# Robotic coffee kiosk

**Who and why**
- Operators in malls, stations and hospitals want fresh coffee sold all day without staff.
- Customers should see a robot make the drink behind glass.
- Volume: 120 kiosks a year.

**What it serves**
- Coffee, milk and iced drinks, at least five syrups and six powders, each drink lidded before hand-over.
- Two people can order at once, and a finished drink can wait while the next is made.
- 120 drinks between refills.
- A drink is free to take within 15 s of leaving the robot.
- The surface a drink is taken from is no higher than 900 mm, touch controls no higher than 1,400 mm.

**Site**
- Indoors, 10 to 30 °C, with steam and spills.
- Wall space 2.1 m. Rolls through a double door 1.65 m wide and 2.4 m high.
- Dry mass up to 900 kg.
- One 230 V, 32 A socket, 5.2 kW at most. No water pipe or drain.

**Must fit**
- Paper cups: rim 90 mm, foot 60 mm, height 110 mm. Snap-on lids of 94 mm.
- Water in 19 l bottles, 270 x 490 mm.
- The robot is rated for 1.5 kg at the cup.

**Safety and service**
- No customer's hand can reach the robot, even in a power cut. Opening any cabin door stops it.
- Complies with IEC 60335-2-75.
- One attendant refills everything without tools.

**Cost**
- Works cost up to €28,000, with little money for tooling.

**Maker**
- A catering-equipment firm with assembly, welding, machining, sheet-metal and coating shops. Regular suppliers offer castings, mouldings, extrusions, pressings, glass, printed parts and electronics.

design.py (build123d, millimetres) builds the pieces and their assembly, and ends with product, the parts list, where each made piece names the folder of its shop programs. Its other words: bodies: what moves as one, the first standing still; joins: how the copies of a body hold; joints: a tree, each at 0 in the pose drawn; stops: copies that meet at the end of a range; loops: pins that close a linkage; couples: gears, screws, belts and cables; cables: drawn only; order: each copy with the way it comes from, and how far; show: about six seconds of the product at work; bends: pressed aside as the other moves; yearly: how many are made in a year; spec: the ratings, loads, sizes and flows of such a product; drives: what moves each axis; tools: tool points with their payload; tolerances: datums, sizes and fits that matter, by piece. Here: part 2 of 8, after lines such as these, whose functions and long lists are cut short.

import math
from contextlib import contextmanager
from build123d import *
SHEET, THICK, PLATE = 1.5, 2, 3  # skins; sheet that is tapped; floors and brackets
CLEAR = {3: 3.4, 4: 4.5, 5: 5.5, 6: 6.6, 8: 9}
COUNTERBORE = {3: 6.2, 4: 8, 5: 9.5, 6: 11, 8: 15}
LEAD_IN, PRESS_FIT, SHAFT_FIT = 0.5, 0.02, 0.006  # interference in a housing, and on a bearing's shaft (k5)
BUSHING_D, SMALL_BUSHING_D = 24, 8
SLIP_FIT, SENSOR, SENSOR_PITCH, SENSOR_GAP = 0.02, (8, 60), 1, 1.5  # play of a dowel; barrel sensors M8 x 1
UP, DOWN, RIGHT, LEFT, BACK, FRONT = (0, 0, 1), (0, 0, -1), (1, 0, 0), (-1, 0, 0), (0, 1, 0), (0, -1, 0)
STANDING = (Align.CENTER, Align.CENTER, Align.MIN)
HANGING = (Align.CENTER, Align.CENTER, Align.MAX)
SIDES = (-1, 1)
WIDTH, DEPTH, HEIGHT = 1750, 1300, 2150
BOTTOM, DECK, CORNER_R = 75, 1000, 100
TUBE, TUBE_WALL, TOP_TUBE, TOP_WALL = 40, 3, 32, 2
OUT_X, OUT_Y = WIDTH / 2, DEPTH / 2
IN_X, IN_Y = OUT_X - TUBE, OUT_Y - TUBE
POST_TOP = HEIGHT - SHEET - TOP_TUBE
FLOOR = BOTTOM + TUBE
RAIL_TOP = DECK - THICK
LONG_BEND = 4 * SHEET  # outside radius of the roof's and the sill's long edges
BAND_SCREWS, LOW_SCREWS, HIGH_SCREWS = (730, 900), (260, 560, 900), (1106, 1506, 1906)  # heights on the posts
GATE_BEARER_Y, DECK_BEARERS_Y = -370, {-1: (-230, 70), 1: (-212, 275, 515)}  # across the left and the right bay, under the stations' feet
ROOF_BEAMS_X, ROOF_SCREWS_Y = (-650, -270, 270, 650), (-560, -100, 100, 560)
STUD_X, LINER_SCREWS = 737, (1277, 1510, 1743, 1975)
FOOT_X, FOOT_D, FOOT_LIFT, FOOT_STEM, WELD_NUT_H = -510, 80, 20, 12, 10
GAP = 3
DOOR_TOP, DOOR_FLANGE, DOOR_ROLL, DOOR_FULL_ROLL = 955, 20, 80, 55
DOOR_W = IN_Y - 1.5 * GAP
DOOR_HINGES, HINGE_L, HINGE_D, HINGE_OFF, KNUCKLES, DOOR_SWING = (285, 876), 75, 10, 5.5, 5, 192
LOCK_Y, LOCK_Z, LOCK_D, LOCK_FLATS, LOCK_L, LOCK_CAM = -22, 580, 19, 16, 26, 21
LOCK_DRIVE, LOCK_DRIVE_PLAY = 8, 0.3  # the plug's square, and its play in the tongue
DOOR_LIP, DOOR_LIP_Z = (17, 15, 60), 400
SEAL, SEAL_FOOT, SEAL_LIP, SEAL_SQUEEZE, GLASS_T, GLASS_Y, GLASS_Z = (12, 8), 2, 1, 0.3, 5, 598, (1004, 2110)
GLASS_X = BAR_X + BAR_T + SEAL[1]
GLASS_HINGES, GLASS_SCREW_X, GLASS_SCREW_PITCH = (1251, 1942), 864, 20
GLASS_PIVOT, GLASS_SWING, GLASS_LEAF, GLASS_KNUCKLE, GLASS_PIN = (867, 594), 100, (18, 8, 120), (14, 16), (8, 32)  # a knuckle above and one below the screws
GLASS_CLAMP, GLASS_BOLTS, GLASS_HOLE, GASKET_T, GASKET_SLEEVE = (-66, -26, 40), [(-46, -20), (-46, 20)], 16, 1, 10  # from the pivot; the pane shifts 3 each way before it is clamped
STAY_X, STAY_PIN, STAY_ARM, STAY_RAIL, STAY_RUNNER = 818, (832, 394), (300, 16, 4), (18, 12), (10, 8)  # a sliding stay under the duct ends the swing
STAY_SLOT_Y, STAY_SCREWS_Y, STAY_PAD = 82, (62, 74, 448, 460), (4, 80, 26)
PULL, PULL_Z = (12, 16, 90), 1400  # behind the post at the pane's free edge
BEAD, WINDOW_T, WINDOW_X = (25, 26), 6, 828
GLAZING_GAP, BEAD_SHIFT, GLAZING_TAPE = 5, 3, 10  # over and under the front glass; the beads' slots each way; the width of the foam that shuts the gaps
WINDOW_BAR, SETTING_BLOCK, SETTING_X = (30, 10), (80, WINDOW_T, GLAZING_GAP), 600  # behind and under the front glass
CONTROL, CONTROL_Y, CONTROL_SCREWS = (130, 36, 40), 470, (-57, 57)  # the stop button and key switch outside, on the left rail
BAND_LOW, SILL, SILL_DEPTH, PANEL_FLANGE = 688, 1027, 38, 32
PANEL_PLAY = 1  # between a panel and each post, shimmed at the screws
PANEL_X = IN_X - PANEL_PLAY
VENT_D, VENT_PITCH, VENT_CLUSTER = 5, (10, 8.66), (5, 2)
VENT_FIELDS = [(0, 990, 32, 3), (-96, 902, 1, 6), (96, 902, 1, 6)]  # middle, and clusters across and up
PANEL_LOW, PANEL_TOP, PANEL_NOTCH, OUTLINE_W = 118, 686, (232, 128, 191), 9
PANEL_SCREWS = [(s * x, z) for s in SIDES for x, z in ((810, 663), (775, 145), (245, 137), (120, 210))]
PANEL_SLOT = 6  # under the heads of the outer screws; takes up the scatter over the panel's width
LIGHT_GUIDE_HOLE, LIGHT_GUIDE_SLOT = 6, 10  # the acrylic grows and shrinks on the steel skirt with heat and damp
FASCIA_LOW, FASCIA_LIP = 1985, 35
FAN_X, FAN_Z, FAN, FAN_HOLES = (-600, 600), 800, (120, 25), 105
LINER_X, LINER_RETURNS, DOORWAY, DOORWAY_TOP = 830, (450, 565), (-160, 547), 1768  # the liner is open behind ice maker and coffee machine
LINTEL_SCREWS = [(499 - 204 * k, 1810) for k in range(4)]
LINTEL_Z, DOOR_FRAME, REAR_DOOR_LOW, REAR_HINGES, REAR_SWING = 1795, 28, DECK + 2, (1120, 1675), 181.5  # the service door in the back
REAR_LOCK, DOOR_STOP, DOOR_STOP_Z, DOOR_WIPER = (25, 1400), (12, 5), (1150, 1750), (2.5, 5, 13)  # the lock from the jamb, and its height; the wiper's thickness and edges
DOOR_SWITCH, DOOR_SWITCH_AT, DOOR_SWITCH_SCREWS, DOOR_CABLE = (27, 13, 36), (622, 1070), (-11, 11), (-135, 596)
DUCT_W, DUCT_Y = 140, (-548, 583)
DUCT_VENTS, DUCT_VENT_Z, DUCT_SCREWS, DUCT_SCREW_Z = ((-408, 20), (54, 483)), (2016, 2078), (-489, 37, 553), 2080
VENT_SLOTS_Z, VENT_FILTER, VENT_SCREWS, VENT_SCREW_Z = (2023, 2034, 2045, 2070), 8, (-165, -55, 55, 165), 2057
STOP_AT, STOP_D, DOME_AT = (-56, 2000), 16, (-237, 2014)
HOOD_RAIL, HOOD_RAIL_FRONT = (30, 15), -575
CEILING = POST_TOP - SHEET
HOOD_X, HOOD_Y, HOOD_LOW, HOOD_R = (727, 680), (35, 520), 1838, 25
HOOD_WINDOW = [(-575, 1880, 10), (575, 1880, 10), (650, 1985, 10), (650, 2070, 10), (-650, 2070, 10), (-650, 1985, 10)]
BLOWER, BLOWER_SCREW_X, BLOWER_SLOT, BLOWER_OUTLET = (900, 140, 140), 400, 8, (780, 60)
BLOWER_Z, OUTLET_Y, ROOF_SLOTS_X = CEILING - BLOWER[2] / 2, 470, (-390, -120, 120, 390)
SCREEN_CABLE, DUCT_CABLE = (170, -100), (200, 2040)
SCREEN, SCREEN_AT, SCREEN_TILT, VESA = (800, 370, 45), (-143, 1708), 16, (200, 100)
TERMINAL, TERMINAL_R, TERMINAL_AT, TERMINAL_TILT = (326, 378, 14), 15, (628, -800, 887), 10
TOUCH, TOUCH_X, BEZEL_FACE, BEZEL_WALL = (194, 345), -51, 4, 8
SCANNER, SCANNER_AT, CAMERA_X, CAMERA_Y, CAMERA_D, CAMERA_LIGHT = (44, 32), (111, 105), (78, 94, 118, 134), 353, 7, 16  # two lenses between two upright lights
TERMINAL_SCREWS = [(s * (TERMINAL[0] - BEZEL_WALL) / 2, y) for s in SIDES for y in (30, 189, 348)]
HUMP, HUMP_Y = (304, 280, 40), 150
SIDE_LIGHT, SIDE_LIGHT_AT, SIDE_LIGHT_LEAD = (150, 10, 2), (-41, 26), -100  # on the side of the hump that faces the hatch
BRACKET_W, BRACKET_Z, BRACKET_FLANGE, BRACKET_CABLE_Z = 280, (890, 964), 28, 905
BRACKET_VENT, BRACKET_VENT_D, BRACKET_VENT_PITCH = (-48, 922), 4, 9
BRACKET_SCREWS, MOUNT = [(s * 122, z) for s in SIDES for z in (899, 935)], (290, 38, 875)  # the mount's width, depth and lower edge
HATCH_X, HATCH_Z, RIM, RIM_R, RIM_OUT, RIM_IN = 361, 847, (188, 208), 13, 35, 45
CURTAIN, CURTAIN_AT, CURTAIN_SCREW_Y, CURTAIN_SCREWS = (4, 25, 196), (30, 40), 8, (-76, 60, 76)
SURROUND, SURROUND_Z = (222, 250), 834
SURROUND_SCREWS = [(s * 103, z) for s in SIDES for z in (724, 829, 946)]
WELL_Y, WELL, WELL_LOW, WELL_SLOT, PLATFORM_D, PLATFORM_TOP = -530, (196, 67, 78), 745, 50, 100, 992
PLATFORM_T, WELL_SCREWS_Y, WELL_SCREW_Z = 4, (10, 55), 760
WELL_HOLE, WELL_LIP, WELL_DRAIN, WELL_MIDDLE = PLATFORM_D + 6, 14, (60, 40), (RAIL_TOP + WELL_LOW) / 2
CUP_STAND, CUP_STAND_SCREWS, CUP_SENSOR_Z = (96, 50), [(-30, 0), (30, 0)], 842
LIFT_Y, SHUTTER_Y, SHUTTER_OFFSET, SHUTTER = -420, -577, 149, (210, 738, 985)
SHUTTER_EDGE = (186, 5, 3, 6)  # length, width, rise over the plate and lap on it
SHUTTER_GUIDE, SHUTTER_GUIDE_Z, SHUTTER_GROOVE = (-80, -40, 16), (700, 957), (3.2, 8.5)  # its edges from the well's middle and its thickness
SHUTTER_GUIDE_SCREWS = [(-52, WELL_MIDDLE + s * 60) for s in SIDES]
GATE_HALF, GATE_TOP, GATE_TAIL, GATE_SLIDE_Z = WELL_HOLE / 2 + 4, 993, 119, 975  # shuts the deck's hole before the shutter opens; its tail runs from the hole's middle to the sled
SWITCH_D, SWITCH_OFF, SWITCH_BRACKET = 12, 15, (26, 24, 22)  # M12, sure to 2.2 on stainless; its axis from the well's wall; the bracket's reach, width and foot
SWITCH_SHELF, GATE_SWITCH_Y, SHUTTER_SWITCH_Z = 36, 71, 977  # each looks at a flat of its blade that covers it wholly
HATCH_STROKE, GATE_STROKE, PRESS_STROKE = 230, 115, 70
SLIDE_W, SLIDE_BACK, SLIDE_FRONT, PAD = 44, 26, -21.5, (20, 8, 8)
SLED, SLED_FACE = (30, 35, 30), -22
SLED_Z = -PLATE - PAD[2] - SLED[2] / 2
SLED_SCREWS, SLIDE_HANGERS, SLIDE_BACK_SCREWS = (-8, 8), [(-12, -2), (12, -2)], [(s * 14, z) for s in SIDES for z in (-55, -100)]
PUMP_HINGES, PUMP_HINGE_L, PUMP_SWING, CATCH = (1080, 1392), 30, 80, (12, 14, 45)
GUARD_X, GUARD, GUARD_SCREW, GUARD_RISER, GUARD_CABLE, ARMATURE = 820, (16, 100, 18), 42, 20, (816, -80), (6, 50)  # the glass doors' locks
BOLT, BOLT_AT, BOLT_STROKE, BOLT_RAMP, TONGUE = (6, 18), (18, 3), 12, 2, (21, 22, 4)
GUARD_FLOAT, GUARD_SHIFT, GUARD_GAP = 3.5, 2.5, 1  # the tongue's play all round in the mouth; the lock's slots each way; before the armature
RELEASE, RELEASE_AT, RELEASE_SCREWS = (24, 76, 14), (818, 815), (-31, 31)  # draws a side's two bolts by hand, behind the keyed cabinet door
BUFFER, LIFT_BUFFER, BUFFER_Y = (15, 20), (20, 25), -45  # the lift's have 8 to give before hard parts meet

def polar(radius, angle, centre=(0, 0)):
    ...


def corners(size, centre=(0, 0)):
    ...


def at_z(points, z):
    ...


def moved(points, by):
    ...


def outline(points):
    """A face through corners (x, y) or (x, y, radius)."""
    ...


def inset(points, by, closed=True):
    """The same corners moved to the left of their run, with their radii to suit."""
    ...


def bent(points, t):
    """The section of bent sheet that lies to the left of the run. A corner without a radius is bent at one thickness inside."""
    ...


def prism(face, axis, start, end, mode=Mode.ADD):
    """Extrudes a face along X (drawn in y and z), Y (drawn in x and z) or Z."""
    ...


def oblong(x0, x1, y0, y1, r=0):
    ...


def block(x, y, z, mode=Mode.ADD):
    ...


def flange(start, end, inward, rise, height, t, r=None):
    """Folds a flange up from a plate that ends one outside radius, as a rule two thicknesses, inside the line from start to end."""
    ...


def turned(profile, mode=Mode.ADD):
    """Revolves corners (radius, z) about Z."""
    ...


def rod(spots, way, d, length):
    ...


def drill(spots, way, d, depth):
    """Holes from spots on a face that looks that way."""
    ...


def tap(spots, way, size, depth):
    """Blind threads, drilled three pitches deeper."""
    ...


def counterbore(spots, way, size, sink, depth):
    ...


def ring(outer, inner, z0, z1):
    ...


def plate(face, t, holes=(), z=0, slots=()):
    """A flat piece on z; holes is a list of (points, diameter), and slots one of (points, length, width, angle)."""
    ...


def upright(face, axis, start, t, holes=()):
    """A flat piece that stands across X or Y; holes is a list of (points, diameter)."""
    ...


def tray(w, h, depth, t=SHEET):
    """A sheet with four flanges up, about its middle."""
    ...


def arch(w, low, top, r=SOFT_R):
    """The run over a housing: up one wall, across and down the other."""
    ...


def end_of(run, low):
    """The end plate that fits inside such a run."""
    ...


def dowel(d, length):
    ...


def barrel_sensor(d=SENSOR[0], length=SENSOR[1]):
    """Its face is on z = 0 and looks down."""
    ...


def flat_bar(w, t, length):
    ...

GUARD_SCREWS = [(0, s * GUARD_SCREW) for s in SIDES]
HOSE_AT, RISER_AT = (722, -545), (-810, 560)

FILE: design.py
def make_floor_lock():
    with BuildPart() as foot:
        turned([(0, 12), (FOOT_D / 2, 12), (FOOT_D / 2, 32, 4), (14, 36), (14, 42), (FOOT_STEM / 2, 42), (FOOT_STEM / 2, 85), (0, 85)])
    return foot.part


def make_floor_lock_pad():
    with BuildPart() as pad:
        turned([(0, 0), (FOOT_D / 2 - 1, 0, 4), (FOOT_D / 2 - 1, 12), (0, 12)])
    return pad.part


def weld_nut(size, width, h):
    with BuildPart() as nut:
        Box(width, width, h, align=HANGING)
        Hole(size / 2)
    return nut.part


def make_weld_nut():
    return weld_nut(FOOT_STEM, 19, WELD_NUT_H)


def make_floor_nut():
    return weld_nut(6, 10, 5)


def cable_bushing(d):
    """Lines a hole for cables; its flange lies on z = 0."""
    r = d / 2 + PRESS_FIT
    with BuildPart() as bushing:
        turned([(r - 1.5, -PLATE), (r - 0.5, -PLATE), (r, 0.5 - PLATE), (r, 0), (r + 1.5, 0), (r + 1.5, 1.5, 0.7), (r - 1.5, 1.5, 0.7)])
    return bushing.part


def make_bushing():
    return cable_bushing(BUSHING_D)


def make_small_bushing():
    return cable_bushing(SMALL_BUSHING_D)


# ---------------------------------------------------------------- Doors and glass
def door(hand):
    """Its hinged edge is at y = 0, its face on x = 0; the foot follows the posts' curve."""
    start, edge = BOTTOM + CORNER_R, 2 * SHEET
    axis = Axis((-CORNER_R, 0, start), BACK)
    with BuildPart() as leaf:
        prism(bent([(0, start), (0, DOOR_TOP), (-DOOR_FLANGE, DOOR_TOP)], SHEET), "Y", *sorted((hand * edge, hand * (DOOR_W - edge))))
        for y, inward in ((0, hand), (hand * DOOR_W, -hand)):
            flange((0, y, start + 4), (0, y, DOOR_TOP - edge - 1), (0, inward, 0), LEFT, DOOR_FLANGE, SHEET)
        for width, angle in ((DOOR_W, DOOR_FULL_ROLL), (DOOR_W - 6, DOOR_ROLL)):  # the far corner is cut back to swing past its neighbour
            revolve(Plane.XY.offset(start) * oblong(-SHEET, 0, *sorted((0, hand * width))), axis, angle)
        if hand > 0:
            with BuildSketch(Plane.YZ):
                with Locations((LOCK_Y + IN_Y - GAP, LOCK_Z)):
                    Circle(LOCK_D / 2 + 0.15)
                    Rectangle(LOCK_FLATS + 0.3, LOCK_D + 1, mode=Mode.INTERSECT)
            extrude(amount=-SHEET, mode=Mode.SUBTRACT)
    return leaf.part


def make_lock_door():
    return door(1)


def make_plain_door():
    return door(-1)


def make_door_lip():
    """Is welded to the plain door and reaches behind the other, so that one lock holds both."""
    foot, reach, h = DOOR_LIP
    with BuildPart() as lip:
        prism(bent([(0, -reach), (0, 0), (foot, 0)], THICK), "Z", -h / 2, h / 2)
    return lip.part


def butt_hinge(length, moving):
    """Half a hinge along Z about its middle. The leaves lie on x = -HINGE_OFF; the moving one points to -y. Turned over, it serves the other hand."""
    side, pitch = -1 if moving else 1, length / KNUCKLES
    with BuildPart() as half:
        block((-HINGE_OFF, -3.5), sorted((4.5 * side, 11 * side)), (-length / 2, length / 2))
        for k in range(moving, KNUCKLES, 2):
            low = k * pitch - length / 2 + 0.05
            rod([(0, 0, low)], UP, HINGE_D, pitch - 0.1)
            block((-HINGE_OFF, -3.5), sorted((0.5 * side, 4.5 * side)), (low, low + pitch - 0.1))
        if moving:
            drill([(0, 0, length / 2)], UP, 5.1, length)
        else:
            rod([(0, 0, 0.05 - length / 2)], UP, 5, length - 0.1)
    return half.part


def make_hinge_pin_half():
    return butt_hinge(HINGE_L, False)


def make_hinge_eye_half():
    return butt_hinge(HINGE_L, True)


def make_small_hinge_pin_half():
    return butt_hinge(PUMP_HINGE_L, False)


def make_small_hinge_eye_half():
    return butt_hinge(PUMP_HINGE_L, True)


PANE = (GLASS_X - GLASS_PIVOT[0], GLASS_X + GLASS_T - GLASS_PIVOT[0])  # its faces, from the pivot


def make_glass_hinge_leaf():
    """About the pivot and its middle screw. The door and 200 N on its edge pull with 490 N, which is 110 MPa at the outer screws."""
    (w, t, length), (d, h) = GLASS_LEAF, GLASS_KNUCKLE
    wall, x = IN_Y - GLASS_PIVOT[1], GLASS_SCREW_X - GLASS_PIVOT[0]
    with BuildPart() as leaf:
        prism(oblong(x - w / 2, x + w / 2, -length / 2, length / 2), "Y", wall - t, wall)
        for low in (-length / 2, length / 2 - h):
            rod([(0, 0, low)], UP, d, h)
            block((-x - w / 2, x + w / 2), (0, wall), (low, low + h))
        drill([(0, 0, length / 2)], UP, GLASS_PIN[0] - PRESS_FIT, length)
        drill([(x, wall, k * GLASS_SCREW_PITCH) for k in (-1, 0, 1)], BACK, CLEAR[6], t)
    return leaf.part


def make_glass_hinge_shoe():
    """Lies on the pane's outside; its two eyes run between the leaf's knuckles."""
    (d, h), face, t = GLASS_KNUCKLE, PANE[1] + GASKET_T, 6
    half = GLASS_LEAF[2] / 2 - h - 0.1
    with BuildPart() as shoe:
        prism(outline([(GLASS_CLAMP[0], -half, 4), (-d, -half), (-d, half), (GLASS_CLAMP[0], half, 4)]), "X", face, face + t)
        for low in (-half, half - h):
            rod([(0, 0, low)], UP, d, h)
            block((face, face + t), (-d, -2), (low, low + h))
        drill([(0, 0, half)], UP, GLASS_PIN[0] + 0.1, 2 * half)
        drill([(face, y, z) for y, z in GLASS_BOLTS], LEFT, 6, t)
    return shoe.part


def make_glass_hinge_pin():
    return dowel(*GLASS_PIN)


def clamp_face():
    near, far, half = GLASS_CLAMP
    return oblong(near, far, -half, half, 4)


def make_glass_clamp():
    return upright(clamp_face(), "X", PANE[0] - GASKET_T - PLATE, PLATE, [(GLASS_BOLTS, CLEAR[6])])


def make_glass_gasket():
    """One on each face of the pane; their sleeves keep the screws off the glass."""
    with BuildPart() as gasket:
        prism(clamp_face(), "X", -GASKET_T, 0)
        rod([(0, y, z) for y, z in GLASS_BOLTS], RIGHT, GASKET_SLEEVE, GLASS_T / 2 - 0.5)
        drill([(-GASKET_T, y, z) for y, z in GLASS_BOLTS], LEFT, CLEAR[6], GLASS_T)
    return gasket.part


def stay_runner_y(swing):
    """Where the stay's runner stands with the door opened so far."""
    pin = Vector(GLASS_PIVOT) + (Vector(STAY_PIN) - Vector(GLASS_PIVOT)).rotate(Axis.Z, swing)
    return pin.Y - math.sqrt(STAY_ARM[0] ** 2 - (pin.X - STAY_X) ** 2)


STAY_LOW = FASCIA_LOW - STAY_RAIL[1]
STAY_Z = STAY_LOW - 1 - STAY_ARM[2]  # the arm's underside
STAY_SCREWS, RUNNER_AT = [(STAY_X, y) for y in STAY_SCREWS_Y], (STAY_X, stay_runner_y(0))
DUCT_NUTS = moved(GUARD_SCREWS, (GUARD_X, 0)) + STAY_SCREWS  # take the screws of upper lock and stay


def make_stay_rail():
    """The end of its slot stops the door at a lever of 11 : 1, long before the hinges close up."""
    (w, h), (d, depth) = STAY_RAIL, STAY_RUNNER
    with BuildPart() as rail:
        prism(oblong(STAY_X - w / 2, STAY_X + w / 2, STAY_SCREWS_Y[0] - 7, STAY_SCREWS_Y[-1] + 7, 2), "Z", STAY_LOW, FASCIA_LOW)
        prism(oblong(STAY_X - d / 2 - 0.15, STAY_X + d / 2 + 0.15, STAY_SLOT_Y, stay_runner_y(GLASS_SWING) + d / 2, 4), "Z", STAY_LOW, STAY_LOW + depth + 2, Mode.SUBTRACT)
        drill(at_z(STAY_SCREWS, STAY_LOW), DOWN, CLEAR[4], h)
    return rail.part


def make_stay_arm():
    (_, w, t), (d, h) = STAY_ARM, STAY_RUNNER
    with BuildPart() as arm:
        with BuildSketch(Plane.XY.offset(STAY_Z)):
            SlotCenterPoint((Vector(STAY_PIN) + Vector(RUNNER_AT)) / 2, STAY_PIN, w)
        extrude(amount=t)
        rod([(*RUNNER_AT, STAY_Z + t)], UP, d, h)
        drill([(*STAY_PIN, STAY_Z)], DOWN, 8.1, t)
    return arm.part


def make_stay_bracket():
    """Is bonded to the pane once the door is set; the arm turns on its rivet."""
    (x, y), (t, w, h), half = STAY_PIN, STAY_PAD, STAY_ARM[2] / 2 + 0.1
    z = STAY_Z + STAY_ARM[2] / 2
    with BuildPart() as bracket:
        prism(oblong(y - w / 2, y + w / 2, z - h / 2, z + h / 2, 3), "X", GLASS_X - t, GLASS_X)
        prism(outline([(x - 9, y - 9, 8), (GLASS_X - t, y - 9), (GLASS_X - t, y + 20), (x - 9, y + 9, 8)]), "Z", z - half - t, z - half)
        rod([(x, y, z - half)], UP, 8, 2 * half)
        rod([(x, y, z + half)], UP, 9.6, 0.8)
    return bracket.part


def make_glass_pull():
    out, w, h = PULL
    with BuildPart() as pull:
        prism(bent([(0, w), (0, 0), (out, 0), (out, w / 2)], SHEET), "Z", -h / 2, h / 2)
    return pull.part


def make_lock_barrel():
    with BuildPart() as barrel:
        with BuildSketch():
            Circle(LOCK_D / 2)
            Rectangle(LOCK_FLATS, LOCK_D + 1, mode=Mode.INTERSECT)
        extrude(amount=-LOCK_L)
        turned([(0, 0), (11.5, 0), (10, 2.5), (0, 2.5)])
        Hole(6.55)
    return barrel.part


def panel_nut(d, flats, h):
    with BuildPart() as nut:
        with BuildSketch():
            RegularPolygon(flats / 2, 6, major_radius=False)
            Circle(d / 2, mode=Mode.SUBTRACT)
        extrude(amount=-h)
    return nut.part


def make_lock_barrel_nut():
    return panel_nut(LOCK_D, 22, 3)


LOCK_SQUARE = (-LOCK_L - THICK - 0.8, -LOCK_L - 0.8)


def make_lock_plug():
    half = LOCK_DRIVE / 2
    with BuildPart() as plug:
        rod([(0, 0, 2.5)], DOWN, 13, 2.5 - LOCK_SQUARE[1])
        block((-half, half), (-half, half), LOCK_SQUARE)
        block((-0.8, 0.8), (-3.8, 3.8), (-10, 2.5), Mode.SUBTRACT)
        drill([(0, 0, LOCK_SQUARE[0])], DOWN, 4, 8)
    return plug.part


def make_lock_tongue():
    half = (LOCK_DRIVE + LOCK_DRIVE_PLAY) / 2
    return plate(oblong(-8, LOCK_CAM, -8, 8, 5) - oblong(-half, half, -half, half), THICK, z=LOCK_SQUARE[0])


def make_tongue_washer():
    return ring(12, 4.3, -1, 0)


def make_door_magnet():
    with BuildPart() as magnet:
        Cylinder(10, OUT_X - SHEET - (OUT_X - DOOR_FLANGE - 1), align=STANDING)
    return magnet.part


def make_window_seal():
    """A soft lip on a foot. It presses with about 5 N a metre, 12 N on each bolt."""
    w, t = SEAL[0], SEAL[1] + SEAL_SQUEEZE
    rim = lambda x, less: Plane.YZ.offset(x) * oblong(2 + less - GLASS_Y, GLASS_Y - 2 - less, GLASS_Z[0] + 2 + less, GLASS_Z[1] - 2 - less)
    with BuildPart() as seal:
        loft([rim(SEAL_FOOT, w / 2 - SEAL_LIP), rim(t, w + SEAL_LIP)])
        loft([rim(SEAL_FOOT, w / 2 + SEAL_LIP), rim(t, w + 2 * SEAL_LIP)], mode=Mode.SUBTRACT)
        extrude(rim(0, 0) - rim(0, w), amount=SEAL_FOOT, dir=RIGHT)
    return seal.part


def make_side_glass():
    face, root, half = oblong(-GLASS_Y, GLASS_Y, *GLASS_Z, 5), GLASS_PIVOT[1] - GLASS_KNUCKLE[0] / 2 - 1, GLASS_LEAF[2] / 2 + 8
    for z in GLASS_HINGES:  # notched and drilled for the hinges before toughening
        face -= oblong(root, IN_Y, z - half, z + half, GLASS_T + 1)
    return upright(face, "X", 0, GLASS_T, [([spot for z in GLASS_HINGES for spot in moved(GLASS_BOLTS, (GLASS_PIVOT[1], z))], GLASS_HOLE)])


def make_front_glass():
    return upright(oblong(-WINDOW_X, WINDOW_X, SILL + GLAZING_GAP, FASCIA_LOW - GLAZING_GAP), "Y", 0, WINDOW_T)

def make_window_bead():
    """An angle about its middle height, so that it serves both posts."""
    half, middle = (FASCIA_LOW - SILL) / 2 - GLAZING_GAP, HIGH_SCREWS[1]
    with BuildPart() as bead:
        prism(bent([(-BEAD[0], 0), (0, 0), (0, BEAD[1])], THICK), "Z", -half, half)
        with BuildSketch(Plane.YZ):
            with Locations(*[(TUBE / 2 - THICK, z - middle) for z in HIGH_SCREWS]):
                SlotCenterToCenter(2 * BEAD_SHIFT, CLEAR[5], rotation=90)
        extrude(amount=-THICK, mode=Mode.SUBTRACT)
    return bead.part


def make_window_bar():
    """Is welded between the beads behind the glass's long edges, and takes a push on the pane."""
    return flat_bar(*WINDOW_BAR, 2 * (PANEL_X - THICK))


def make_setting_block():
    with BuildPart() as pad:
        Box(*SETTING_BLOCK, align=STANDING)
    return pad.part


def make_glazing_tape():
    with BuildPart() as tape:
        Box(2 * WINDOW_X, GLAZING_TAPE, GLAZING_GAP, align=STANDING)
    return tape.part


def make_shim():
    return ring(15, 5.3, 0, PANEL_PLAY)


GUARD_FACE = GLASS_X - ARMATURE[0] - GUARD_GAP - GUARD_X
GUARD_MOUTH = [GUARD[2] / 2 + s * (TONGUE[2] / 2 + GUARD_FLOAT) for s in SIDES]


def make_guard_lock():
    """Its slots set the seal's squeeze, and its flared mouth takes what the welded frame strays."""
    (w, length, h), (low, top), y = GUARD, GUARD_MOUTH, TONGUE[1] / 2 + GUARD_FLOAT
    with BuildPart() as lock:
        block((-w / 2, GUARD_FACE), (-length / 2, length / 2), (0, h))
        for d, floor in ((COUNTERBORE[4], PLATE), (CLEAR[4], 0)):
            with BuildSketch(Plane.XY.offset(floor)):
                with Locations(*GUARD_SCREWS):
                    SlotCenterToCenter(2 * GUARD_SHIFT, d)
            extrude(amount=h, mode=Mode.SUBTRACT)
        block((GUARD_FACE - TONGUE[0] - GUARD_GAP, GUARD_FACE), (-y, y), (low, top), Mode.SUBTRACT)
        loft([Plane.YZ.offset(GUARD_FACE - 2 + more) * oblong(-y - more, y + more, low - more, top + more) for more in (0, 2)], mode=Mode.SUBTRACT)
        with Locations((*BOLT_AT, low)):
            Box(BOLT[0] + 0.1, BOLT[1] + BOLT_STROKE, top - low, align=(Align.CENTER, Align.MIN, Align.MIN), mode=Mode.SUBTRACT)
        with Locations((BOLT_AT[0], BOLT_AT[1] + BOLT[1] - 3, low)):  # the way of the bolt's heel
            Box(BOLT[0] + 3.1, 3 + BOLT_STROKE, top - low, align=(Align.CENTER, Align.MIN, Align.MIN), mode=Mode.SUBTRACT)
    return lock.part


def make_guard_bolt():
    """A gear motor drives it behind the tongue's hook, where it stays without power; its ramp draws the door onto the seal."""
    x, length = BOLT[0] / 2, BOLT[1]
    heel = [(x, length - 3), (x + 1.5, length - 3), (x + 1.5, length)]
    with BuildPart() as bolt:
        prism(outline(moved([(-x, BOLT_RAMP + 1), (BOLT_RAMP - x, 0), (x, 0), *heel, *[(-u, v) for u, v in heel[::-1]]], BOLT_AT)), "Z", GUARD_MOUTH[0] + 0.05, GUARD_MOUTH[1] - 0.05)
    return bolt.part


def make_armature():
    """In the lock's coordinates. It is bonded to the pane once the door is set; its pointed tongue has a hook for the bolt."""
    (t, w), (length, wide, thick), z = ARMATURE, TONGUE, GUARD[2] / 2
    root, y, hook = GUARD_FACE + GUARD_GAP, wide / 2, BOLT_AT[0] - BOLT[0] / 2 - 0.1
    tip = root - length
    with BuildPart() as armature:
        prism(outline([(root, -y), (root, y), (root - 3, y), (root - 3, 0, 1), (hook, 0, 1), (hook, y), (tip + 3, y), (tip, y - 3), (tip, 3 - y), (tip + 3, -y)]), "Z", z - thick / 2, z + thick / 2)
        chamfer(armature.faces().sort_by(Axis.X)[0].edges().filter_by(Axis.Y), 1.5)
        block((root, root + t), (-w / 2, w / 2), (0, GUARD[2]))
    return armature.part


def make_release_pull():
    w, length, h = RELEASE
    with BuildPart() as pull:
        add(plate(oblong(-w / 2, w / 2, -length / 2, length / 2, 4), PLATE, [([(0, y) for y in RELEASE_SCREWS], CLEAR[4])]))
        prism(oblong(-w / 2, w / 2, 14 - length / 2, length / 2 - 14, 3), "Z", 0, h)
        rod([(0, 0, h)], UP, 8, 10)
        rod([(0, 0, h + 10)], UP, w, 5)
    return pull.part


def make_control_station():
    length, w, h = CONTROL
    with BuildPart() as box:
        add(plate(oblong(-length / 2, length / 2, -w / 2, w / 2, 4), 4, [([(x, 0) for x in CONTROL_SCREWS], CLEAR[4])]))
        prism(oblong(17 - length / 2, length / 2 - 17, -w / 2, w / 2, 4), "Z", 0, h)
        rod([(-24, 0, h)], UP, 22, 8)  # key switch
        block((-24.8, -23.2), (-4, 4), (h, h + 8), Mode.SUBTRACT)
    return box.part


def make_control_knob():
    with BuildPart() as knob:
        turned([(0, 0), (7, 0), (7, 9), (16, 9), (16, 18, 7), (0, 18)])
    return knob.part


def make_lock_riser():
    w, length = GUARD_RISER, GUARD[1]
    return plate(oblong(-w / 2, w / 2, -length / 2, length / 2), GUARD_RISER, [(GUARD_SCREWS, CLEAR[4])])


# ---------------------------------------------------------------- Front, rear and roof
def vent_clusters():
    (across, rows), (dx, dz) = VENT_CLUSTER, VENT_PITCH
    return [(x + (i - (nx - 1) / 2) * across * dx - dx / 4, z + (j - (nz - 1) / 2) * rows * dz) for x, z, nx, nz in VENT_FIELDS for i in range(nx) for j in range(nz)]


def vent_holes():
    (across, rows), (dx, dz) = VENT_CLUSTER, VENT_PITCH
    return [(x + (i - (across - 1) / 2 + j % 2 / 2) * dx, z + (j - (rows - 1) / 2) * dz) for x, z in vent_clusters() for i in range(across) for j in range(rows)]


def side_flanges(low, high, screws):
    """The flanges by which a panel on y = 0 is screwed between two posts."""
    for s in SIDES:
        flange((s * PANEL_X, 0, low), (s * PANEL_X, 0, high), (-s, 0, 0), BACK, PANEL_FLANGE, SHEET)
        drill([(s * PANEL_X, TUBE / 2, z) for z in screws], (s, 0, 0), CLEAR[5], SHEET)


BAND_SIDE_Z = (700, 950)


def make_hatch_band():
    x, edge = PANEL_X - 2 * SHEET, LONG_BEND
    holes = [(spot, VENT_D) for spot in vent_holes()]
    for s in SIDES:
        holes += [((s * HATCH_X + u, z), 3) for u, z in SURROUND_SCREWS] + [((s * TERMINAL_AT[0] + u, z), CLEAR[6]) for u, z in BRACKET_SCREWS]
        holes += [((s * TERMINAL_AT[0], BRACKET_CABLE_Z), BUSHING_D)]
    hatches = [oblong(s * HATCH_X - RIM[0] / 2 - 0.5, s * HATCH_X + RIM[0] / 2 + 0.5, HATCH_Z - RIM[1] / 2 - 0.5, HATCH_Z + RIM[1] / 2 + 0.5).outer_wire() for s in SIDES]
    face = Face(oblong(-x, x, BAND_LOW + edge, SILL - edge).outer_wire(), hatches + [Wire.make_circle(d / 2, Plane((*spot, 0))) for spot, d in holes])
    with BuildPart() as band:
        flange((-x, 0, SILL), (x, 0, SILL), DOWN, BACK, SILL_DEPTH, SHEET, edge)
        flange((-x, 0, BAND_LOW), (x, 0, BAND_LOW), UP, BACK, DOOR_FLANGE, SHEET, edge)
        side_flanges(*BAND_SIDE_Z, BAND_SCREWS)
        prism(face, "Y", 0, SHEET)
    return band.part


def make_skirt():
    x, r = IN_X - 0.2, CORNER_R - TUBE
    return plate(outline([(-x, FLOOR, r), (x, FLOOR, r), (x, PANEL_TOP), (-x, PANEL_TOP)]), THICK, [(PANEL_SCREWS, 4)])


def panel_corners():
    (foot, crest, top), x, r = PANEL_NOTCH, IN_X - 2, CORNER_R - TUBE - 2
    return [(-x, PANEL_LOW, r), (-foot, PANEL_LOW, 20), (-crest, top, 10), (crest, top, 10), (foot, PANEL_LOW, 20), (x, PANEL_LOW, r), (x, PANEL_TOP, 22), (-x, PANEL_TOP, 22)]


def panel_screws():
    """The two over the notch, which centre light guide and front panel, and the outer six."""
    inner = [(x, z) for x, z in PANEL_SCREWS if abs(x) < PANEL_NOTCH[0]]
    return inner, [spot for spot in PANEL_SCREWS if spot not in inner]


def make_light_guide():
    inner, outer = panel_screws()
    return plate(outline(panel_corners()), PLATE, [(inner, LIGHT_GUIDE_HOLE)], slots=[(outer, LIGHT_GUIDE_SLOT, LIGHT_GUIDE_HOLE, 0)])


def make_front_panel():
    inner, outer = panel_screws()
    return plate(outline(inset(panel_corners(), OUTLINE_W)), SHEET, [(inner, CLEAR[4])], slots=[(outer, PANEL_SLOT, CLEAR[4], 0)])


def make_lower_rear_panel():
    x, r = PANEL_X - 2 * SHEET, CORNER_R - TUBE - 2
    with BuildPart() as panel:
        with BuildSketch(Plane.XZ):
            add(outline([(-x, FLOOR + 1, r), (x, FLOOR + 1, r), (x, DECK - 1), (-x, DECK - 1)]))
            with Locations(*[(u, z) for u in FAN_X for z in (FAN_Z, 260)]):
                with GridLocations(0, 12, 1, 8):
                    SlotOverall(90, 6, mode=Mode.SUBTRACT)
        extrude(amount=-SHEET)
        side_flanges(200, 950, LOW_SCREWS)
        drill([(u, 0, z) for x0 in FAN_X for u, z in corners((FAN_HOLES, FAN_HOLES), (x0, FAN_Z))], FRONT, CLEAR[4], SHEET)
    return panel.part


def make_upper_rear_panel():
    x = PANEL_X - 2 * SHEET
    with BuildPart() as panel:
        prism(oblong(-x, x, DECK, POST_TOP - 0.5) - oblong(-DOORWAY[1], -DOORWAY[0], DECK - 10, LINTEL_Z, 1), "Y", 0, SHEET)
        side_flanges(DECK + 30, POST_TOP - 30, HIGH_SCREWS)
    return panel.part


def door_channel():
    """Joins rear panel and liner round the doorway; its web is on x = 0."""
    return bent([(DOOR_FRAME, OUT_Y - SHEET), (0, OUT_Y - SHEET), (0, IN_Y), (DOOR_FRAME, IN_Y)], THICK)


JAMB_MIDDLE = (DECK + 0.5 + LINTEL_Z) / 2


def make_door_jamb():
    """About its middle height; turned over, it serves the left side, where it takes the door's switch."""
    half, (y, z) = LINTEL_Z - JAMB_MIDDLE, DOOR_SWITCH_AT
    with BuildPart() as jamb:
        prism(door_channel(), "Z", -half, half)
        drill([(0, y, JAMB_MIDDLE - z + up) for up in DOOR_SWITCH_SCREWS], LEFT, 4, THICK)
    return jamb.part


def make_door_lintel():
    """Lies along Z, which is the kiosk's -x."""
    with BuildPart() as lintel:
        prism(door_channel(), "Z", -DOORWAY[1] - DOOR_FRAME, DOOR_FRAME - DOORWAY[0])
        drill([(z - LINTEL_Z, IN_Y, -x) for x, z in LINTEL_SCREWS], FRONT, 4, THICK)
    return lintel.part


def make_door_stop():
    """The door shuts against it, and the lock's tongue turns behind it."""
    return flat_bar(*DOOR_STOP, DOOR_STOP_Z[1] - DOOR_STOP_Z[0])


REAR_DOOR = (DOORWAY[1] - DOORWAY[0] - 2 * GAP, LINTEL_Z - GAP - REAR_DOOR_LOW)
REAR_DOOR_Z = REAR_DOOR_LOW + REAR_DOOR[1] / 2


def make_rear_door():
    """Ice bin and brewer are cleaned through it, and both machines come out this way. Its lock is toward -x."""
    with BuildPart() as leaf:
        add(tray(*REAR_DOOR, DOOR_FLANGE))
        with BuildSketch():
            with Locations((REAR_LOCK[0] - GAP - REAR_DOOR[0] / 2, REAR_LOCK[1] - REAR_DOOR_Z)):
                Circle(LOCK_D / 2 + 0.15)
                Rectangle(LOCK_FLATS + 0.3, LOCK_D + 1, mode=Mode.INTERSECT)
        extrude(amount=SHEET, mode=Mode.SUBTRACT)
    return leaf.part


def make_door_wiper():
    (t, near, far), x, y = DOOR_WIPER, REAR_DOOR[0] / 2, REAR_DOOR[1] / 2
    return plate(oblong(-x - t, x + t, -y - t, y + t, t) - oblong(-x, x, -y, y), far - near, z=near)


def make_door_switch():
    with BuildPart() as switch:
        add(make_switch_magnet())
        counterbore([(DOOR_SWITCH[0], 0, z) for z in DOOR_SWITCH_SCREWS], RIGHT, 4, 5, DOOR_SWITCH[0])
    return switch.part


def make_switch_magnet():
    with BuildPart() as magnet:
        Box(*DOOR_SWITCH, align=(Align.MIN, Align.CENTER, Align.CENTER))
    return magnet.part


def make_fan():
    size, t = FAN
    with BuildPart() as fan:
        prism(oblong(-size / 2, size / 2, -size / 2, size / 2, 6), "Z", 0, t)
        drill([(0, 0, t)], UP, size - 6, t)
        rod([(0, 0, 1)], UP, 42, t - 2)
        with Locations((0, 0, 2)):
            Box(size - 4, 5, 2)
        with Locations(*[Rot(0, 0, k * 360 / 7) * Pos(37, 0, t / 2 + 1) * Rot(35, 0, 0) for k in range(7)]):
            Box(36, 28, 1.5)
        drill(at_z(corners((FAN_HOLES, FAN_HOLES)), 0), DOWN, 4, 10)
    return fan.part


def roof(front):  # in two halves that fit the laser table
    """Half the roof: its top on z = 0 and its outer edge on y = 0."""
    x, edge, skirt = OUT_X - LONG_BEND, LONG_BEND, HEIGHT - POST_TOP - 0.3
    with BuildPart() as half:
        block((-x, x), (edge, OUT_Y - 0.25), (-SHEET, 0))
        flange((-x, 0, 0), (x, 0, 0), BACK, DOWN, skirt, SHEET, edge)
        for s in SIDES:
            flange((s * OUT_X, edge + 0.5, 0), (s * OUT_X, OUT_Y - 0.25, 0), (-s, 0, 0), DOWN, skirt, SHEET, edge)
        if front:
            prism(bent([(0, -skirt), (0, FASCIA_LOW - HEIGHT, edge), (FASCIA_LIP, FASCIA_LOW - HEIGHT)], SHEET), "X", 0.5 - IN_X, IN_X - 0.5)
        else:
            with BuildSketch():  # over the blower's outlet
                with Locations(*[(u, OUT_Y - OUTLET_Y) for u in ROOF_SLOTS_X]):
                    with GridLocations(0, 13, 1, 7):
                        SlotOverall(190, 6)
            extrude(amount=-SHEET, mode=Mode.SUBTRACT)
        drill([(s * ROOF_BEAMS_X[-1], OUT_Y + y, 0) for s in SIDES for y in ROOF_SCREWS_Y[:2]], UP, CLEAR[4], SHEET)
    return half.part


def make_front_roof():
    return roof(True)


def make_rear_roof():
    return roof(False)


LINER_FIXINGS = [(s * STUD_X, z) for s in SIDES for z in LINER_SCREWS] + LINTEL_SCREWS


def make_rear_liner():
    """Its back is on y = 0."""
    x = LINER_X - 2 * SHEET
    with BuildPart() as liner:
        prism(oblong(-x, x, DECK + 1, CEILING - 1), "Y", -SHEET, 0)
        for s, y in zip(SIDES, LINER_RETURNS):
            flange((s * LINER_X, 0, DECK + 1), (s * LINER_X, 0, FASCIA_LOW - 1), (-s, 0, 0), FRONT, IN_Y - y, SHEET)
        prism(oblong(*DOORWAY, DECK - 10, DOORWAY_TOP, 2), "Y", -SHEET, 0, Mode.SUBTRACT)
        drill([(x, 0, z) for x, z in LINER_FIXINGS], BACK, CLEAR[4], SHEET)
    return liner.part


CEILING_SCREWS = [(x, y) for x in ROOF_BEAMS_X for y in ROOF_SCREWS_Y if not HOOD_Y[0] < y < HOOD_Y[1]]


CEILING_CABLES = [SCREEN_CABLE, (SCREEN_CABLE[0], DUCT_CABLE[0])]


def make_ceiling():
    w, depth = BLOWER_OUTLET
    face = oblong(-LINER_X, LINER_X, -IN_Y, IN_Y - SHEET - 1, 2) - oblong(-w / 2, w / 2, OUTLET_Y - depth / 2, OUTLET_Y + depth / 2, 10)
    for s in SIDES:  # service openings
        face -= oblong(*sorted((s * (LINER_X - DUCT_W + 20), s * (LINER_X - 15))), DUCT_Y[0] + 18, DUCT_Y[1] - 12, 10)
    return plate(face, SHEET, [(CEILING_SCREWS, CLEAR[4]), (CEILING_CABLES, BUSHING_D)])


def duct(hand):
    """Its outer face is on x = 0; hand is the side of the kiosk."""
    inner = -hand * DUCT_W
    with BuildPart() as part:
        prism(bent([(inner, CEILING), (inner, FASCIA_LOW), (0, FASCIA_LOW), (0, CEILING)][::hand], SHEET), "Y", *DUCT_Y)
        for y0, y1 in DUCT_VENTS:
            prism(oblong(y0, y1, *DUCT_VENT_Z, 2), "X", -2, 2, Mode.SUBTRACT)
        drill([(0, y, DUCT_SCREW_Z) for y in DUCT_SCREWS], (hand, 0, 0), CLEAR[4], SHEET)
        drill([(inner, *DUCT_CABLE)], (-hand, 0, 0), BUSHING_D, SHEET)  # into the hood
        drill([(hand * (x - LINER_X), hand * y, FASCIA_LOW) for x, y in DUCT_NUTS], DOWN, CLEAR[4], SHEET)
        drill([(hand * (GUARD_CABLE[0] - LINER_X), hand * GUARD_CABLE[1], FASCIA_LOW)], DOWN, SMALL_BUSHING_D, SHEET)
        if hand > 0:
            drill([(0, *STOP_AT)], RIGHT, STOP_D + 0.2, SHEET)
        else:
            drill([(inner, *DOME_AT)], RIGHT, 3, SHEET)
            drill([(RISER_AT[0] + LINER_X, RISER_AT[1], FASCIA_LOW)], DOWN, BUSHING_D, SHEET)
    return part.part


def make_right_duct():
    return duct(1)


def make_duct_nut():
    return weld_nut(4, 7, 3.5)


def make_left_duct():
    return duct(-1)


def make_duct_end():
    return plate(end_of(arch(DUCT_W, 0, CEILING - FASCIA_LOW, 2 * SHEET), 0), SHEET)


VENTS_Y = [(a + b) / 2 for a, b in DUCT_VENTS]
FILTER_SCREWS = [(middle + y, VENT_SCREW_Z) for middle in VENTS_Y for y in VENT_SCREWS]


def make_vent_grille():
    low, top = DUCT_VENT_Z
    with BuildPart() as grille:
        with BuildSketch():
            add(oblong(DUCT_SCREWS[0] - 12, DUCT_SCREWS[-1] + 12, low - 3, top + 14, 3))
            with Locations(*[(y, z) for y in VENTS_Y for z in VENT_SLOTS_Z]):
                with GridLocations(140, 0, 3, 1):
                    SlotOverall(130, 7, mode=Mode.SUBTRACT)
            for spots, d in (([(y, DUCT_SCREW_Z) for y in DUCT_SCREWS], 4), (FILTER_SCREWS, CLEAR[3])):
                with Locations(*spots):
                    Circle(d / 2, mode=Mode.SUBTRACT)
        extrude(amount=THICK)
    return grille.part


def make_vent_filter():
    half = (DUCT_VENTS[0][1] - DUCT_VENTS[0][0]) / 2
    return plate(oblong(-half, half, *DUCT_VENT_Z, 2), VENT_FILTER, [([(y, VENT_SCREW_Z) for y in VENT_SCREWS], 3)])


def make_hood_rail():
    w, h = HOOD_RAIL
    with BuildPart() as rail:
        with BuildSketch(Plane.XZ.offset(-HOOD_Y[1])):
            RectangleRounded(w, h, SHEET)
            Rectangle(w - 2 * SHEET, h - 2 * SHEET, mode=Mode.SUBTRACT)
        extrude(amount=HOOD_Y[1] - HOOD_RAIL_FRONT)
    return rail.part


def hood_run():
    return [(-HOOD_X[0], FASCIA_LOW - 0.5), (-HOOD_X[1], HOOD_LOW, HOOD_R), (HOOD_X[1], HOOD_LOW, HOOD_R), (HOOD_X[0], FASCIA_LOW - 0.5)]


def make_hood():
    with BuildPart() as hood:
        prism(bent(hood_run(), SHEET), "Y", *HOOD_Y)
    return hood.part


def hood_end():
    low, x = inset(hood_run(), SHEET + 0.1, closed=False), LINER_X - DUCT_W - 0.2
    return outline(low + [(x, low[-1][1]), (x, CEILING), (-x, CEILING), (-x, low[0][1])])


def make_hood_front():
    return plate(hood_end() - outline(HOOD_WINDOW), SHEET)


def make_hood_back():
    return plate(hood_end(), SHEET, slots=[([(s * BLOWER_SCREW_X, BLOWER_Z) for s in SIDES], BLOWER_SLOT, CLEAR[6], 0)])


def make_filter_mesh():
    return plate(outline(inset(HOOD_WINDOW, -6)), 1)


def make_blower():
    """Draws the cabin's air through the hood, and blows it up through ceiling and roof."""
    (length, depth, high), (w, across), y = BLOWER, BLOWER_OUTLET, OUTLET_Y - HOOD_Y[1] + SHEET
    with BuildPart() as blower:
        prism(outline([(0, -high / 2), (0, high / 2), (-depth, high / 2, 30), (-depth, -high / 2, 50)]), "X", -length / 2, length / 2)
        block((-w / 2, w / 2), (-depth, 30 - depth), (-20, 30), Mode.SUBTRACT)
        block((-w / 2, w / 2), (y - across / 2, y + across / 2), (high / 2 - 30, high / 2), Mode.SUBTRACT)
        drill([(s * BLOWER_SCREW_X, 0, 0) for s in SIDES], BACK, 6, 12)
    return blower.part


def make_stop_button():
    with BuildPart() as button:
        turned([(0, -36), (STOP_D / 2 - 1, -36), (STOP_D / 2 - 1, -12), (STOP_D / 2, -12), (STOP_D / 2, 0), (11, 0), (11, 3), (6, 3), (6, 11), (14, 11), (14, 20, 7), (0, 20)])
    return button.part


def make_stop_button_nut():
    return panel_nut(STOP_D, 19, 4)


def make_dome_camera():
    with BuildPart() as dome:
        turned([(0, 5), (1.5, 5), (1.5, 0), (26, 0), (26, -30, 24), (0, -30)])
    return dome.part


def make_screen_case():
    """Its face is on z = 0, its lower edge on y = 0."""
    w, h, t = SCREEN
    with BuildPart() as case:
        block((-w / 2, w / 2), (0, h), (-18, 0))
        prism(oblong(60 - w / 2, w / 2 - 60, 40, h - 40, 20), "Z", -t, -18)
        block((12 - w / 2, w / 2 - 12), (20, h - 12), (-3, 0), Mode.SUBTRACT)
        drill(at_z(corners(VESA, (0, h / 2)), -t), DOWN, 4, 10)  # VESA 200 x 100
    return case.part


def make_screen_panel():
    return plate(oblong(13.5 - SCREEN[0] / 2, SCREEN[0] / 2 - 13.5, 21.5, SCREEN[1] - 13.5), 2, z=-3)


def make_screen_bracket():
    """In the screen's coordinates: it rises from the screen's back to a flange on the ceiling."""
    back, tilt = -SCREEN[2], math.radians(SCREEN_TILT)
    top = (CEILING - SCREEN_AT[1] + back * math.sin(tilt)) / math.cos(tilt)
    with BuildPart() as bracket:
        prism(bent([polar(70, -90 - SCREEN_TILT, (top, back)), (top, back), (SCREEN[1] / 2 - VESA[1] / 2 - 20, back)], PLATE), "X", -VESA[0] / 2 - 20, VESA[0] / 2 + 20)
        drill(at_z(corners(VESA, (0, SCREEN[1] / 2)), back), UP, CLEAR[4], PLATE)
    return bracket.part


# ---------------------------------------------------------------- Terminals: the face is on z = 0, the lower edge on y = 0
def terminal_face(less=0):
    return oblong(less - TERMINAL[0] / 2, TERMINAL[0] / 2 - less, less, TERMINAL[1] - less, TERMINAL_R - less)


def touch_face(more):
    (w, h), y = TOUCH, TERMINAL[1] / 2
    return oblong(TOUCH_X - w / 2 - more, TOUCH_X + w / 2 + more, y - h / 2 - more, y + h / 2 + more, 3.5 + more)


def scanner_face(more):
    (w, h), (x, y) = SCANNER, SCANNER_AT
    return oblong(x - w / 2 - more, x + w / 2 + more, y - h / 2 - more, y + h / 2 + more, 3.5 + more)


def camera_windows(less):
    with BuildSketch() as windows:
        with Locations(*[(x, CAMERA_Y) for x in CAMERA_X[1:3]]):
            Circle((CAMERA_D - less) / 2)
        with Locations(*[(x, CAMERA_Y) for x in CAMERA_X[::3]]):
            SlotOverall(CAMERA_LIGHT - less, CAMERA_D - less, rotation=90)
    return windows.sketch


def make_bezel():
    t = TERMINAL[2]
    with BuildPart() as bezel:
        prism(terminal_face(), "Z", -t, 0)
        chamfer(bezel.faces().sort_by(Axis.Z)[-1].edges(), 2)
        prism(terminal_face(BEZEL_WALL), "Z", -t, -BEZEL_FACE, Mode.SUBTRACT)
        for window in (touch_face(0), scanner_face(0)):
            prism(window, "Z", -t, 0, Mode.SUBTRACT)
        extrude(camera_windows(0), amount=-BEZEL_FACE, mode=Mode.SUBTRACT)
        tap(at_z(TERMINAL_SCREWS, -t), DOWN, 3, 6)
    return bezel.part


def make_touch_screen():
    with BuildPart() as screen:
        prism(touch_face(-0.3), "Z", -BEZEL_FACE, -0.3)
        prism(touch_face(5), "Z", -BEZEL_FACE - 7, -BEZEL_FACE)
    return screen.part


def make_scanner():
    with BuildPart() as scanner:
        prism(scanner_face(4), "Z", -BEZEL_FACE - 35, -BEZEL_FACE)
        drill([(*SCANNER_AT, -BEZEL_FACE)], UP, 8, 3)
    return scanner.part


def make_face_camera():
    with BuildPart() as camera:
        block((CAMERA_X[0] - 10, CAMERA_X[-1] + 10), (CAMERA_Y - 9, CAMERA_Y + 9), (-BEZEL_FACE - 8, -BEZEL_FACE))
        extrude(Pos(0, 0, -BEZEL_FACE) * camera_windows(0.4), amount=BEZEL_FACE - 1)
    return camera.part


def make_terminal_back():
    w, h, _ = HUMP
    return plate(terminal_face() - oblong(6 - w / 2, w / 2 - 6, HUMP_Y - h / 2 + 6, HUMP_Y + h / 2 - 6, 4), SHEET, [(TERMINAL_SCREWS, CLEAR[3])], -TERMINAL[2] - SHEET)


TERMINAL_PC_SCREWS, HUMP_CABLE = corners((80, 100), (-40, 40)), (0, -110)


def make_terminal_hump():
    with BuildPart() as hump:
        add(tray(*HUMP))
        drill(at_z(TERMINAL_PC_SCREWS, 0), DOWN, CLEAR[3], SHEET)
        drill(at_z([HUMP_CABLE], 0), DOWN, BUSHING_D, SHEET)
        drill([(HUMP[0] / 2, SIDE_LIGHT_LEAD, SIDE_LIGHT_AT[1])], RIGHT, 5, HUMP[0])  # for the light's lead, on either hand
    return hump.part


def make_side_light():
    length, w, t = SIDE_LIGHT
    return plate(oblong(-length / 2, length / 2, -w / 2, w / 2, 3), t)


def make_terminal_computer():
    with BuildPart() as computer:
        block((-95, 15), (-25, 105), (SHEET, SHEET + 24))
        drill(at_z(TERMINAL_PC_SCREWS, SHEET), DOWN, 3, 7)
    return computer.part


def make_terminal_bracket():
    """Its back is on y = 0; its cheeks end on the terminal's hump."""
    (low, top), tilt, x = BRACKET_Z, math.radians(TERMINAL_TILT), BRACKET_W / 2
    hump = lambda z: TERMINAL_AT[1] + OUT_Y + (TERMINAL[2] + SHEET + HUMP[2]) / math.cos(tilt) + (z - TERMINAL_AT[2]) * math.tan(tilt)
    edge, neck = 2 * PLATE, top - 2 * PLATE - 1
    with BuildPart() as bracket:
        prism(bent([(x, neck), (x, top), (-x, top), (-x, neck)], PLATE), "Y", hump(top), -edge)
        for s in SIDES:
            prism(outline([(hump(low), low), (-edge, low), (-edge, neck), (hump(top), neck), (hump(neck - 2), neck - 2)]), "X", *sorted((s * x, s * (x - PLATE))))
            flange((s * x, 0, low), (s * x, 0, neck - 5), FRONT, (-s, 0, 0), BRACKET_FLANGE, PLATE)
        drill([(u, 0, z) for u, z in BRACKET_SCREWS], BACK, 5, PLATE)
        with BuildSketch(Plane.YZ):
            with Locations(BRACKET_VENT):
                with GridLocations(BRACKET_VENT_PITCH, BRACKET_VENT_PITCH, 4, 5):
                    Circle(BRACKET_VENT_D / 2)
        extrude(amount=x, both=True, mode=Mode.SUBTRACT)
    return bracket.part


def make_terminal_mount():
    """Hangs from the front rail behind the hatch band, and takes the bracket's screws into the frame."""
    w, depth, low = MOUNT
    with BuildPart() as mount:
        prism(bent([(-w / 2, depth), (-w / 2, 0), (w / 2, 0), (w / 2, depth)], PLATE), "Z", low, RAIL_TOP - TUBE)
        drill([(u, 0, z) for u, z in BRACKET_SCREWS], FRONT, CLEAR[5], PLATE)
        drill([(0, 0, BRACKET_CABLE_Z)], FRONT, BUSHING_D + 8, PLATE)
    return mount.part


# ---------------------------------------------------------------- Hatches
def make_surround():
    (w, h), (rw, rh) = SURROUND, RIM
    window = oblong(-rw / 2 - 0.2, rw / 2 + 0.2, HATCH_Z - rh / 2 - 0.2, HATCH_Z + rh / 2 + 0.2, RIM_R)
    return plate(oblong(-w / 2, w / 2, SURROUND_Z - h / 2, SURROUND_Z + h / 2, 8) - window, THICK, [(SURROUND_SCREWS, CLEAR[3])])


def make_hatch_rim():
    with BuildPart() as rim:
        prism(bent(arch(RIM[0], 0, RIM[1] / 2, RIM_R), PLATE), "Y", -RIM_OUT, RIM_IN)
        for s in SIDES:
            drill([(s * RIM[0] / 2, *CURTAIN_AT)], (s, 0, 0), 6, PLATE)  # for the light curtain's lead
            drill([(s * RIM[0] / 2, CURTAIN_AT[0] + CURTAIN_SCREW_Y, z) for z in CURTAIN_SCREWS[1:]], (s, 0, 0), 3, PLATE)
    return rim.part


def make_hatch_gusset():
    return plate(outline([(0, 0), (0, -24), (-3, -24), (THICK + 4 - RIM_OUT, -3), (THICK + 4 - RIM_OUT, 0)]), PLATE, z=-PLATE / 2)


def make_light_curtain():
    """Its back is on x = 0; its ends run into the rim's corners, so that it watches the whole opening."""
    (t, w, length), back = CURTAIN, RIM[1] / 2 - RIM_R
    with BuildPart() as strip:
        prism(outline([(0, -back), (0, back), (-t, length / 2), (-t, -length / 2)]), "Y", -w / 2, w / 2)
        drill([(0, CURTAIN_SCREW_Y, s * z) for s in SIDES for z in CURTAIN_SCREWS[1:]], RIGHT, CLEAR[3], t)
    return strip.part


def make_hatch_switch():
    return barrel_sensor(SWITCH_D)


def make_switch_nut():
    return panel_nut(SWITCH_D, 17, 4)


def make_switch_bracket():
    """In the switch's coordinates; its foot lies on the well's wall."""
    reach, w, foot = SWITCH_BRACKET
    with BuildPart() as bracket:
        prism(bent([(reach - SWITCH_OFF, SWITCH_SHELF + THICK), (-SWITCH_OFF, SWITCH_SHELF + THICK), (-SWITCH_OFF, SWITCH_SHELF + THICK - foot)], THICK), "Y", -w / 2, w / 2)
        drill([(0, 0, SWITCH_SHELF)], DOWN, SWITCH_D + 0.5, THICK)
    return bracket.part


def make_sensor_nut():
    return panel_nut(SENSOR[0], 11, 4)


def make_cup_sensor():
    return barrel_sensor()

def make_speaker():
    with BuildPart() as speaker:
        prism(oblong(-34, 34, -60, 52, 8), "Z", 0, 22)
        drill([(0, -24, 0), (0, 24, 0)], DOWN, 44, 5)
    return speaker.part


WELL_FLOOR = PLATFORM_TOP - HATCH_STROKE - PLATFORM_T - BUFFER[1]


def well_half():
    """Half a well about its middle height; turned over, it serves the other hatch."""
    (w, front, back), half = WELL, (RAIL_TOP - WELL_LOW) / 2
    with BuildPart() as wall:
        prism(bent([(w / 2, -front), (w / 2, back), (WELL_SLOT / 2, back)], THICK), "Z", -half, half)
        drill([(w / 2, y, s * (half + WELL_LOW - WELL_SCREW_Z)) for y in WELL_SCREWS_Y for s in SIDES], RIGHT, 4, THICK)
    return wall.part


def make_well_wall():
    with BuildPart() as wall:
        add(well_half())
        drill([(WELL[0] / 2, 0, s * (CUP_SENSOR_Z - WELL_MIDDLE)) for s in SIDES], RIGHT, SENSOR[0], THICK)
    return wall.part


def make_gate_wall():
    x, y = WELL[0] / 2, GATE_HALF + 2
    with BuildPart() as wall:
        add(well_half())
        for s in SIDES:
            block((x - THICK, x), (-y, y), sorted(s * (z - WELL_MIDDLE) for z in (GATE_TOP - THICK - 2, GATE_TOP + 1.5)), Mode.SUBTRACT)
        drill([(x, u, z - WELL_MIDDLE) for u, z in SHUTTER_GUIDE_SCREWS], RIGHT, 4, THICK)
    return wall.part


def make_well_floor():
    """Keeps hands out of the base and drains spills; its corners are sealed with silicone. The lowered platform rests on its buffer."""
    (w, front, back), z = WELL, WELL_SCREW_Z - WELL_FLOOR
    with BuildPart() as floor:
        prism(bent([(w / 2, z + 10), (w / 2, 0), (-w / 2, 0), (-w / 2, z + 10)], THICK), "Y", 2 * THICK - front, back - 3 * THICK - 0.5)
        for y, inward in ((-front, BACK), (back - THICK - 0.5, FRONT)):
            flange((2 * THICK - w / 2, y, -THICK), (w / 2 - 2 * THICK, y, -THICK), inward, UP, WELL_LIP, THICK)
        drill([(*WELL_DRAIN, 0)], UP, 8, THICK)
        drill([(0, 0, 0)], UP, 4, THICK)
        for s in SIDES:
            drill([(s * (w / 2 + THICK), y, z) for y in WELL_SCREWS_Y], (s, 0, 0), CLEAR[4], THICK)
    return floor.part


def make_drain_nipple():
    with BuildPart() as nipple:
        turned([(3, -22), (4, -22), (4, 0), (7, 0), (6, 0.8), (3, 0.8)])
    return nipple.part


def make_platform():
    """About the cup's axis, its top on z = 0."""
    face, z = LIFT_Y + SLED_FACE - WELL_Y, RAIL_TOP + SLED_Z - PLATFORM_TOP
    with BuildPart() as platform:
        rod([(0, 0, 0)], DOWN, PLATFORM_D, PLATFORM_T)
        prism(bent([(face, z - 12), (face, 0), (0, 0)], PLATFORM_T), "X", -20, 20)
        drill([(x, face, z) for x in SLED_SCREWS], BACK, CLEAR[4], PLATFORM_T)
        drill(at_z(CUP_STAND_SCREWS, 0), UP, CLEAR[4], PLATFORM_T)
    return platform.part


def make_cup_stand():
    """Takes the drink above the deck, so that the gripper's lead hangs clear."""
    with BuildPart() as stand:
        rod([(0, 0, 0)], UP, *CUP_STAND)
        tap(at_z(CUP_STAND_SCREWS, 0), DOWN, 4, 14)
    return stand.part


def make_shutter():
    (w, low, top), z, ear = SHUTTER, RAIL_TOP + SLED_Z, SHUTTER_OFFSET + 16
    face = outline([(-w / 2, low, 4), (w / 2, low, 4), (w / 2, z - 14, 4), (ear, z - 14, 4), (ear, top, 4), (-w / 2, top, 4)])
    return plate(face, THICK, [([(SHUTTER_OFFSET + x, z) for x in SLED_SCREWS], CLEAR[4])], -THICK / 2)


def make_shutter_edge():
    length, w, rise, lap = SHUTTER_EDGE
    with BuildPart() as edge:
        prism(outline([(-w / 2, -lap), (w / 2, -lap), (w / 2, rise, 2), (-w / 2, rise, 2)]) - oblong(-THICK / 2, THICK / 2, -lap, 0), "X", -length / 2, length / 2)
    return edge.part


SHUTTER_PLANE = SHUTTER_Y + SLED_FACE - THICK / 2
GATE_SLIDE_Y = GATE_BEARER_Y - TUBE / 2 - PLATE - SLIDE_BACK


def shutter_guide(hand):
    """Holds the shutter's free edge. Its face on the well is z = 0, and x is the height above the floor."""
    (front, back, t), (w, depth), y = SHUTTER_GUIDE, SHUTTER_GROOVE, SHUTTER_PLANE - WELL_Y
    with BuildPart() as guide:
        block(SHUTTER_GUIDE_Z, sorted((hand * front, hand * back)), (-t, 0))
        block((SHUTTER_GUIDE_Z[0], WELL_SCREW_Z + 15), sorted((hand * front, hand * back)), (-THICK - 0.5, 0), Mode.SUBTRACT)  # passes the well's floor
        block(SHUTTER_GUIDE_Z, (hand * y - w / 2, hand * y + w / 2), (-depth, 0), Mode.SUBTRACT)
        drill([(z, hand * u, 0) for u, z in SHUTTER_GUIDE_SCREWS], UP, CLEAR[4], t)
    return guide.part


def make_left_guide():
    return shutter_guide(-1)


def make_right_guide():
    return shutter_guide(1)
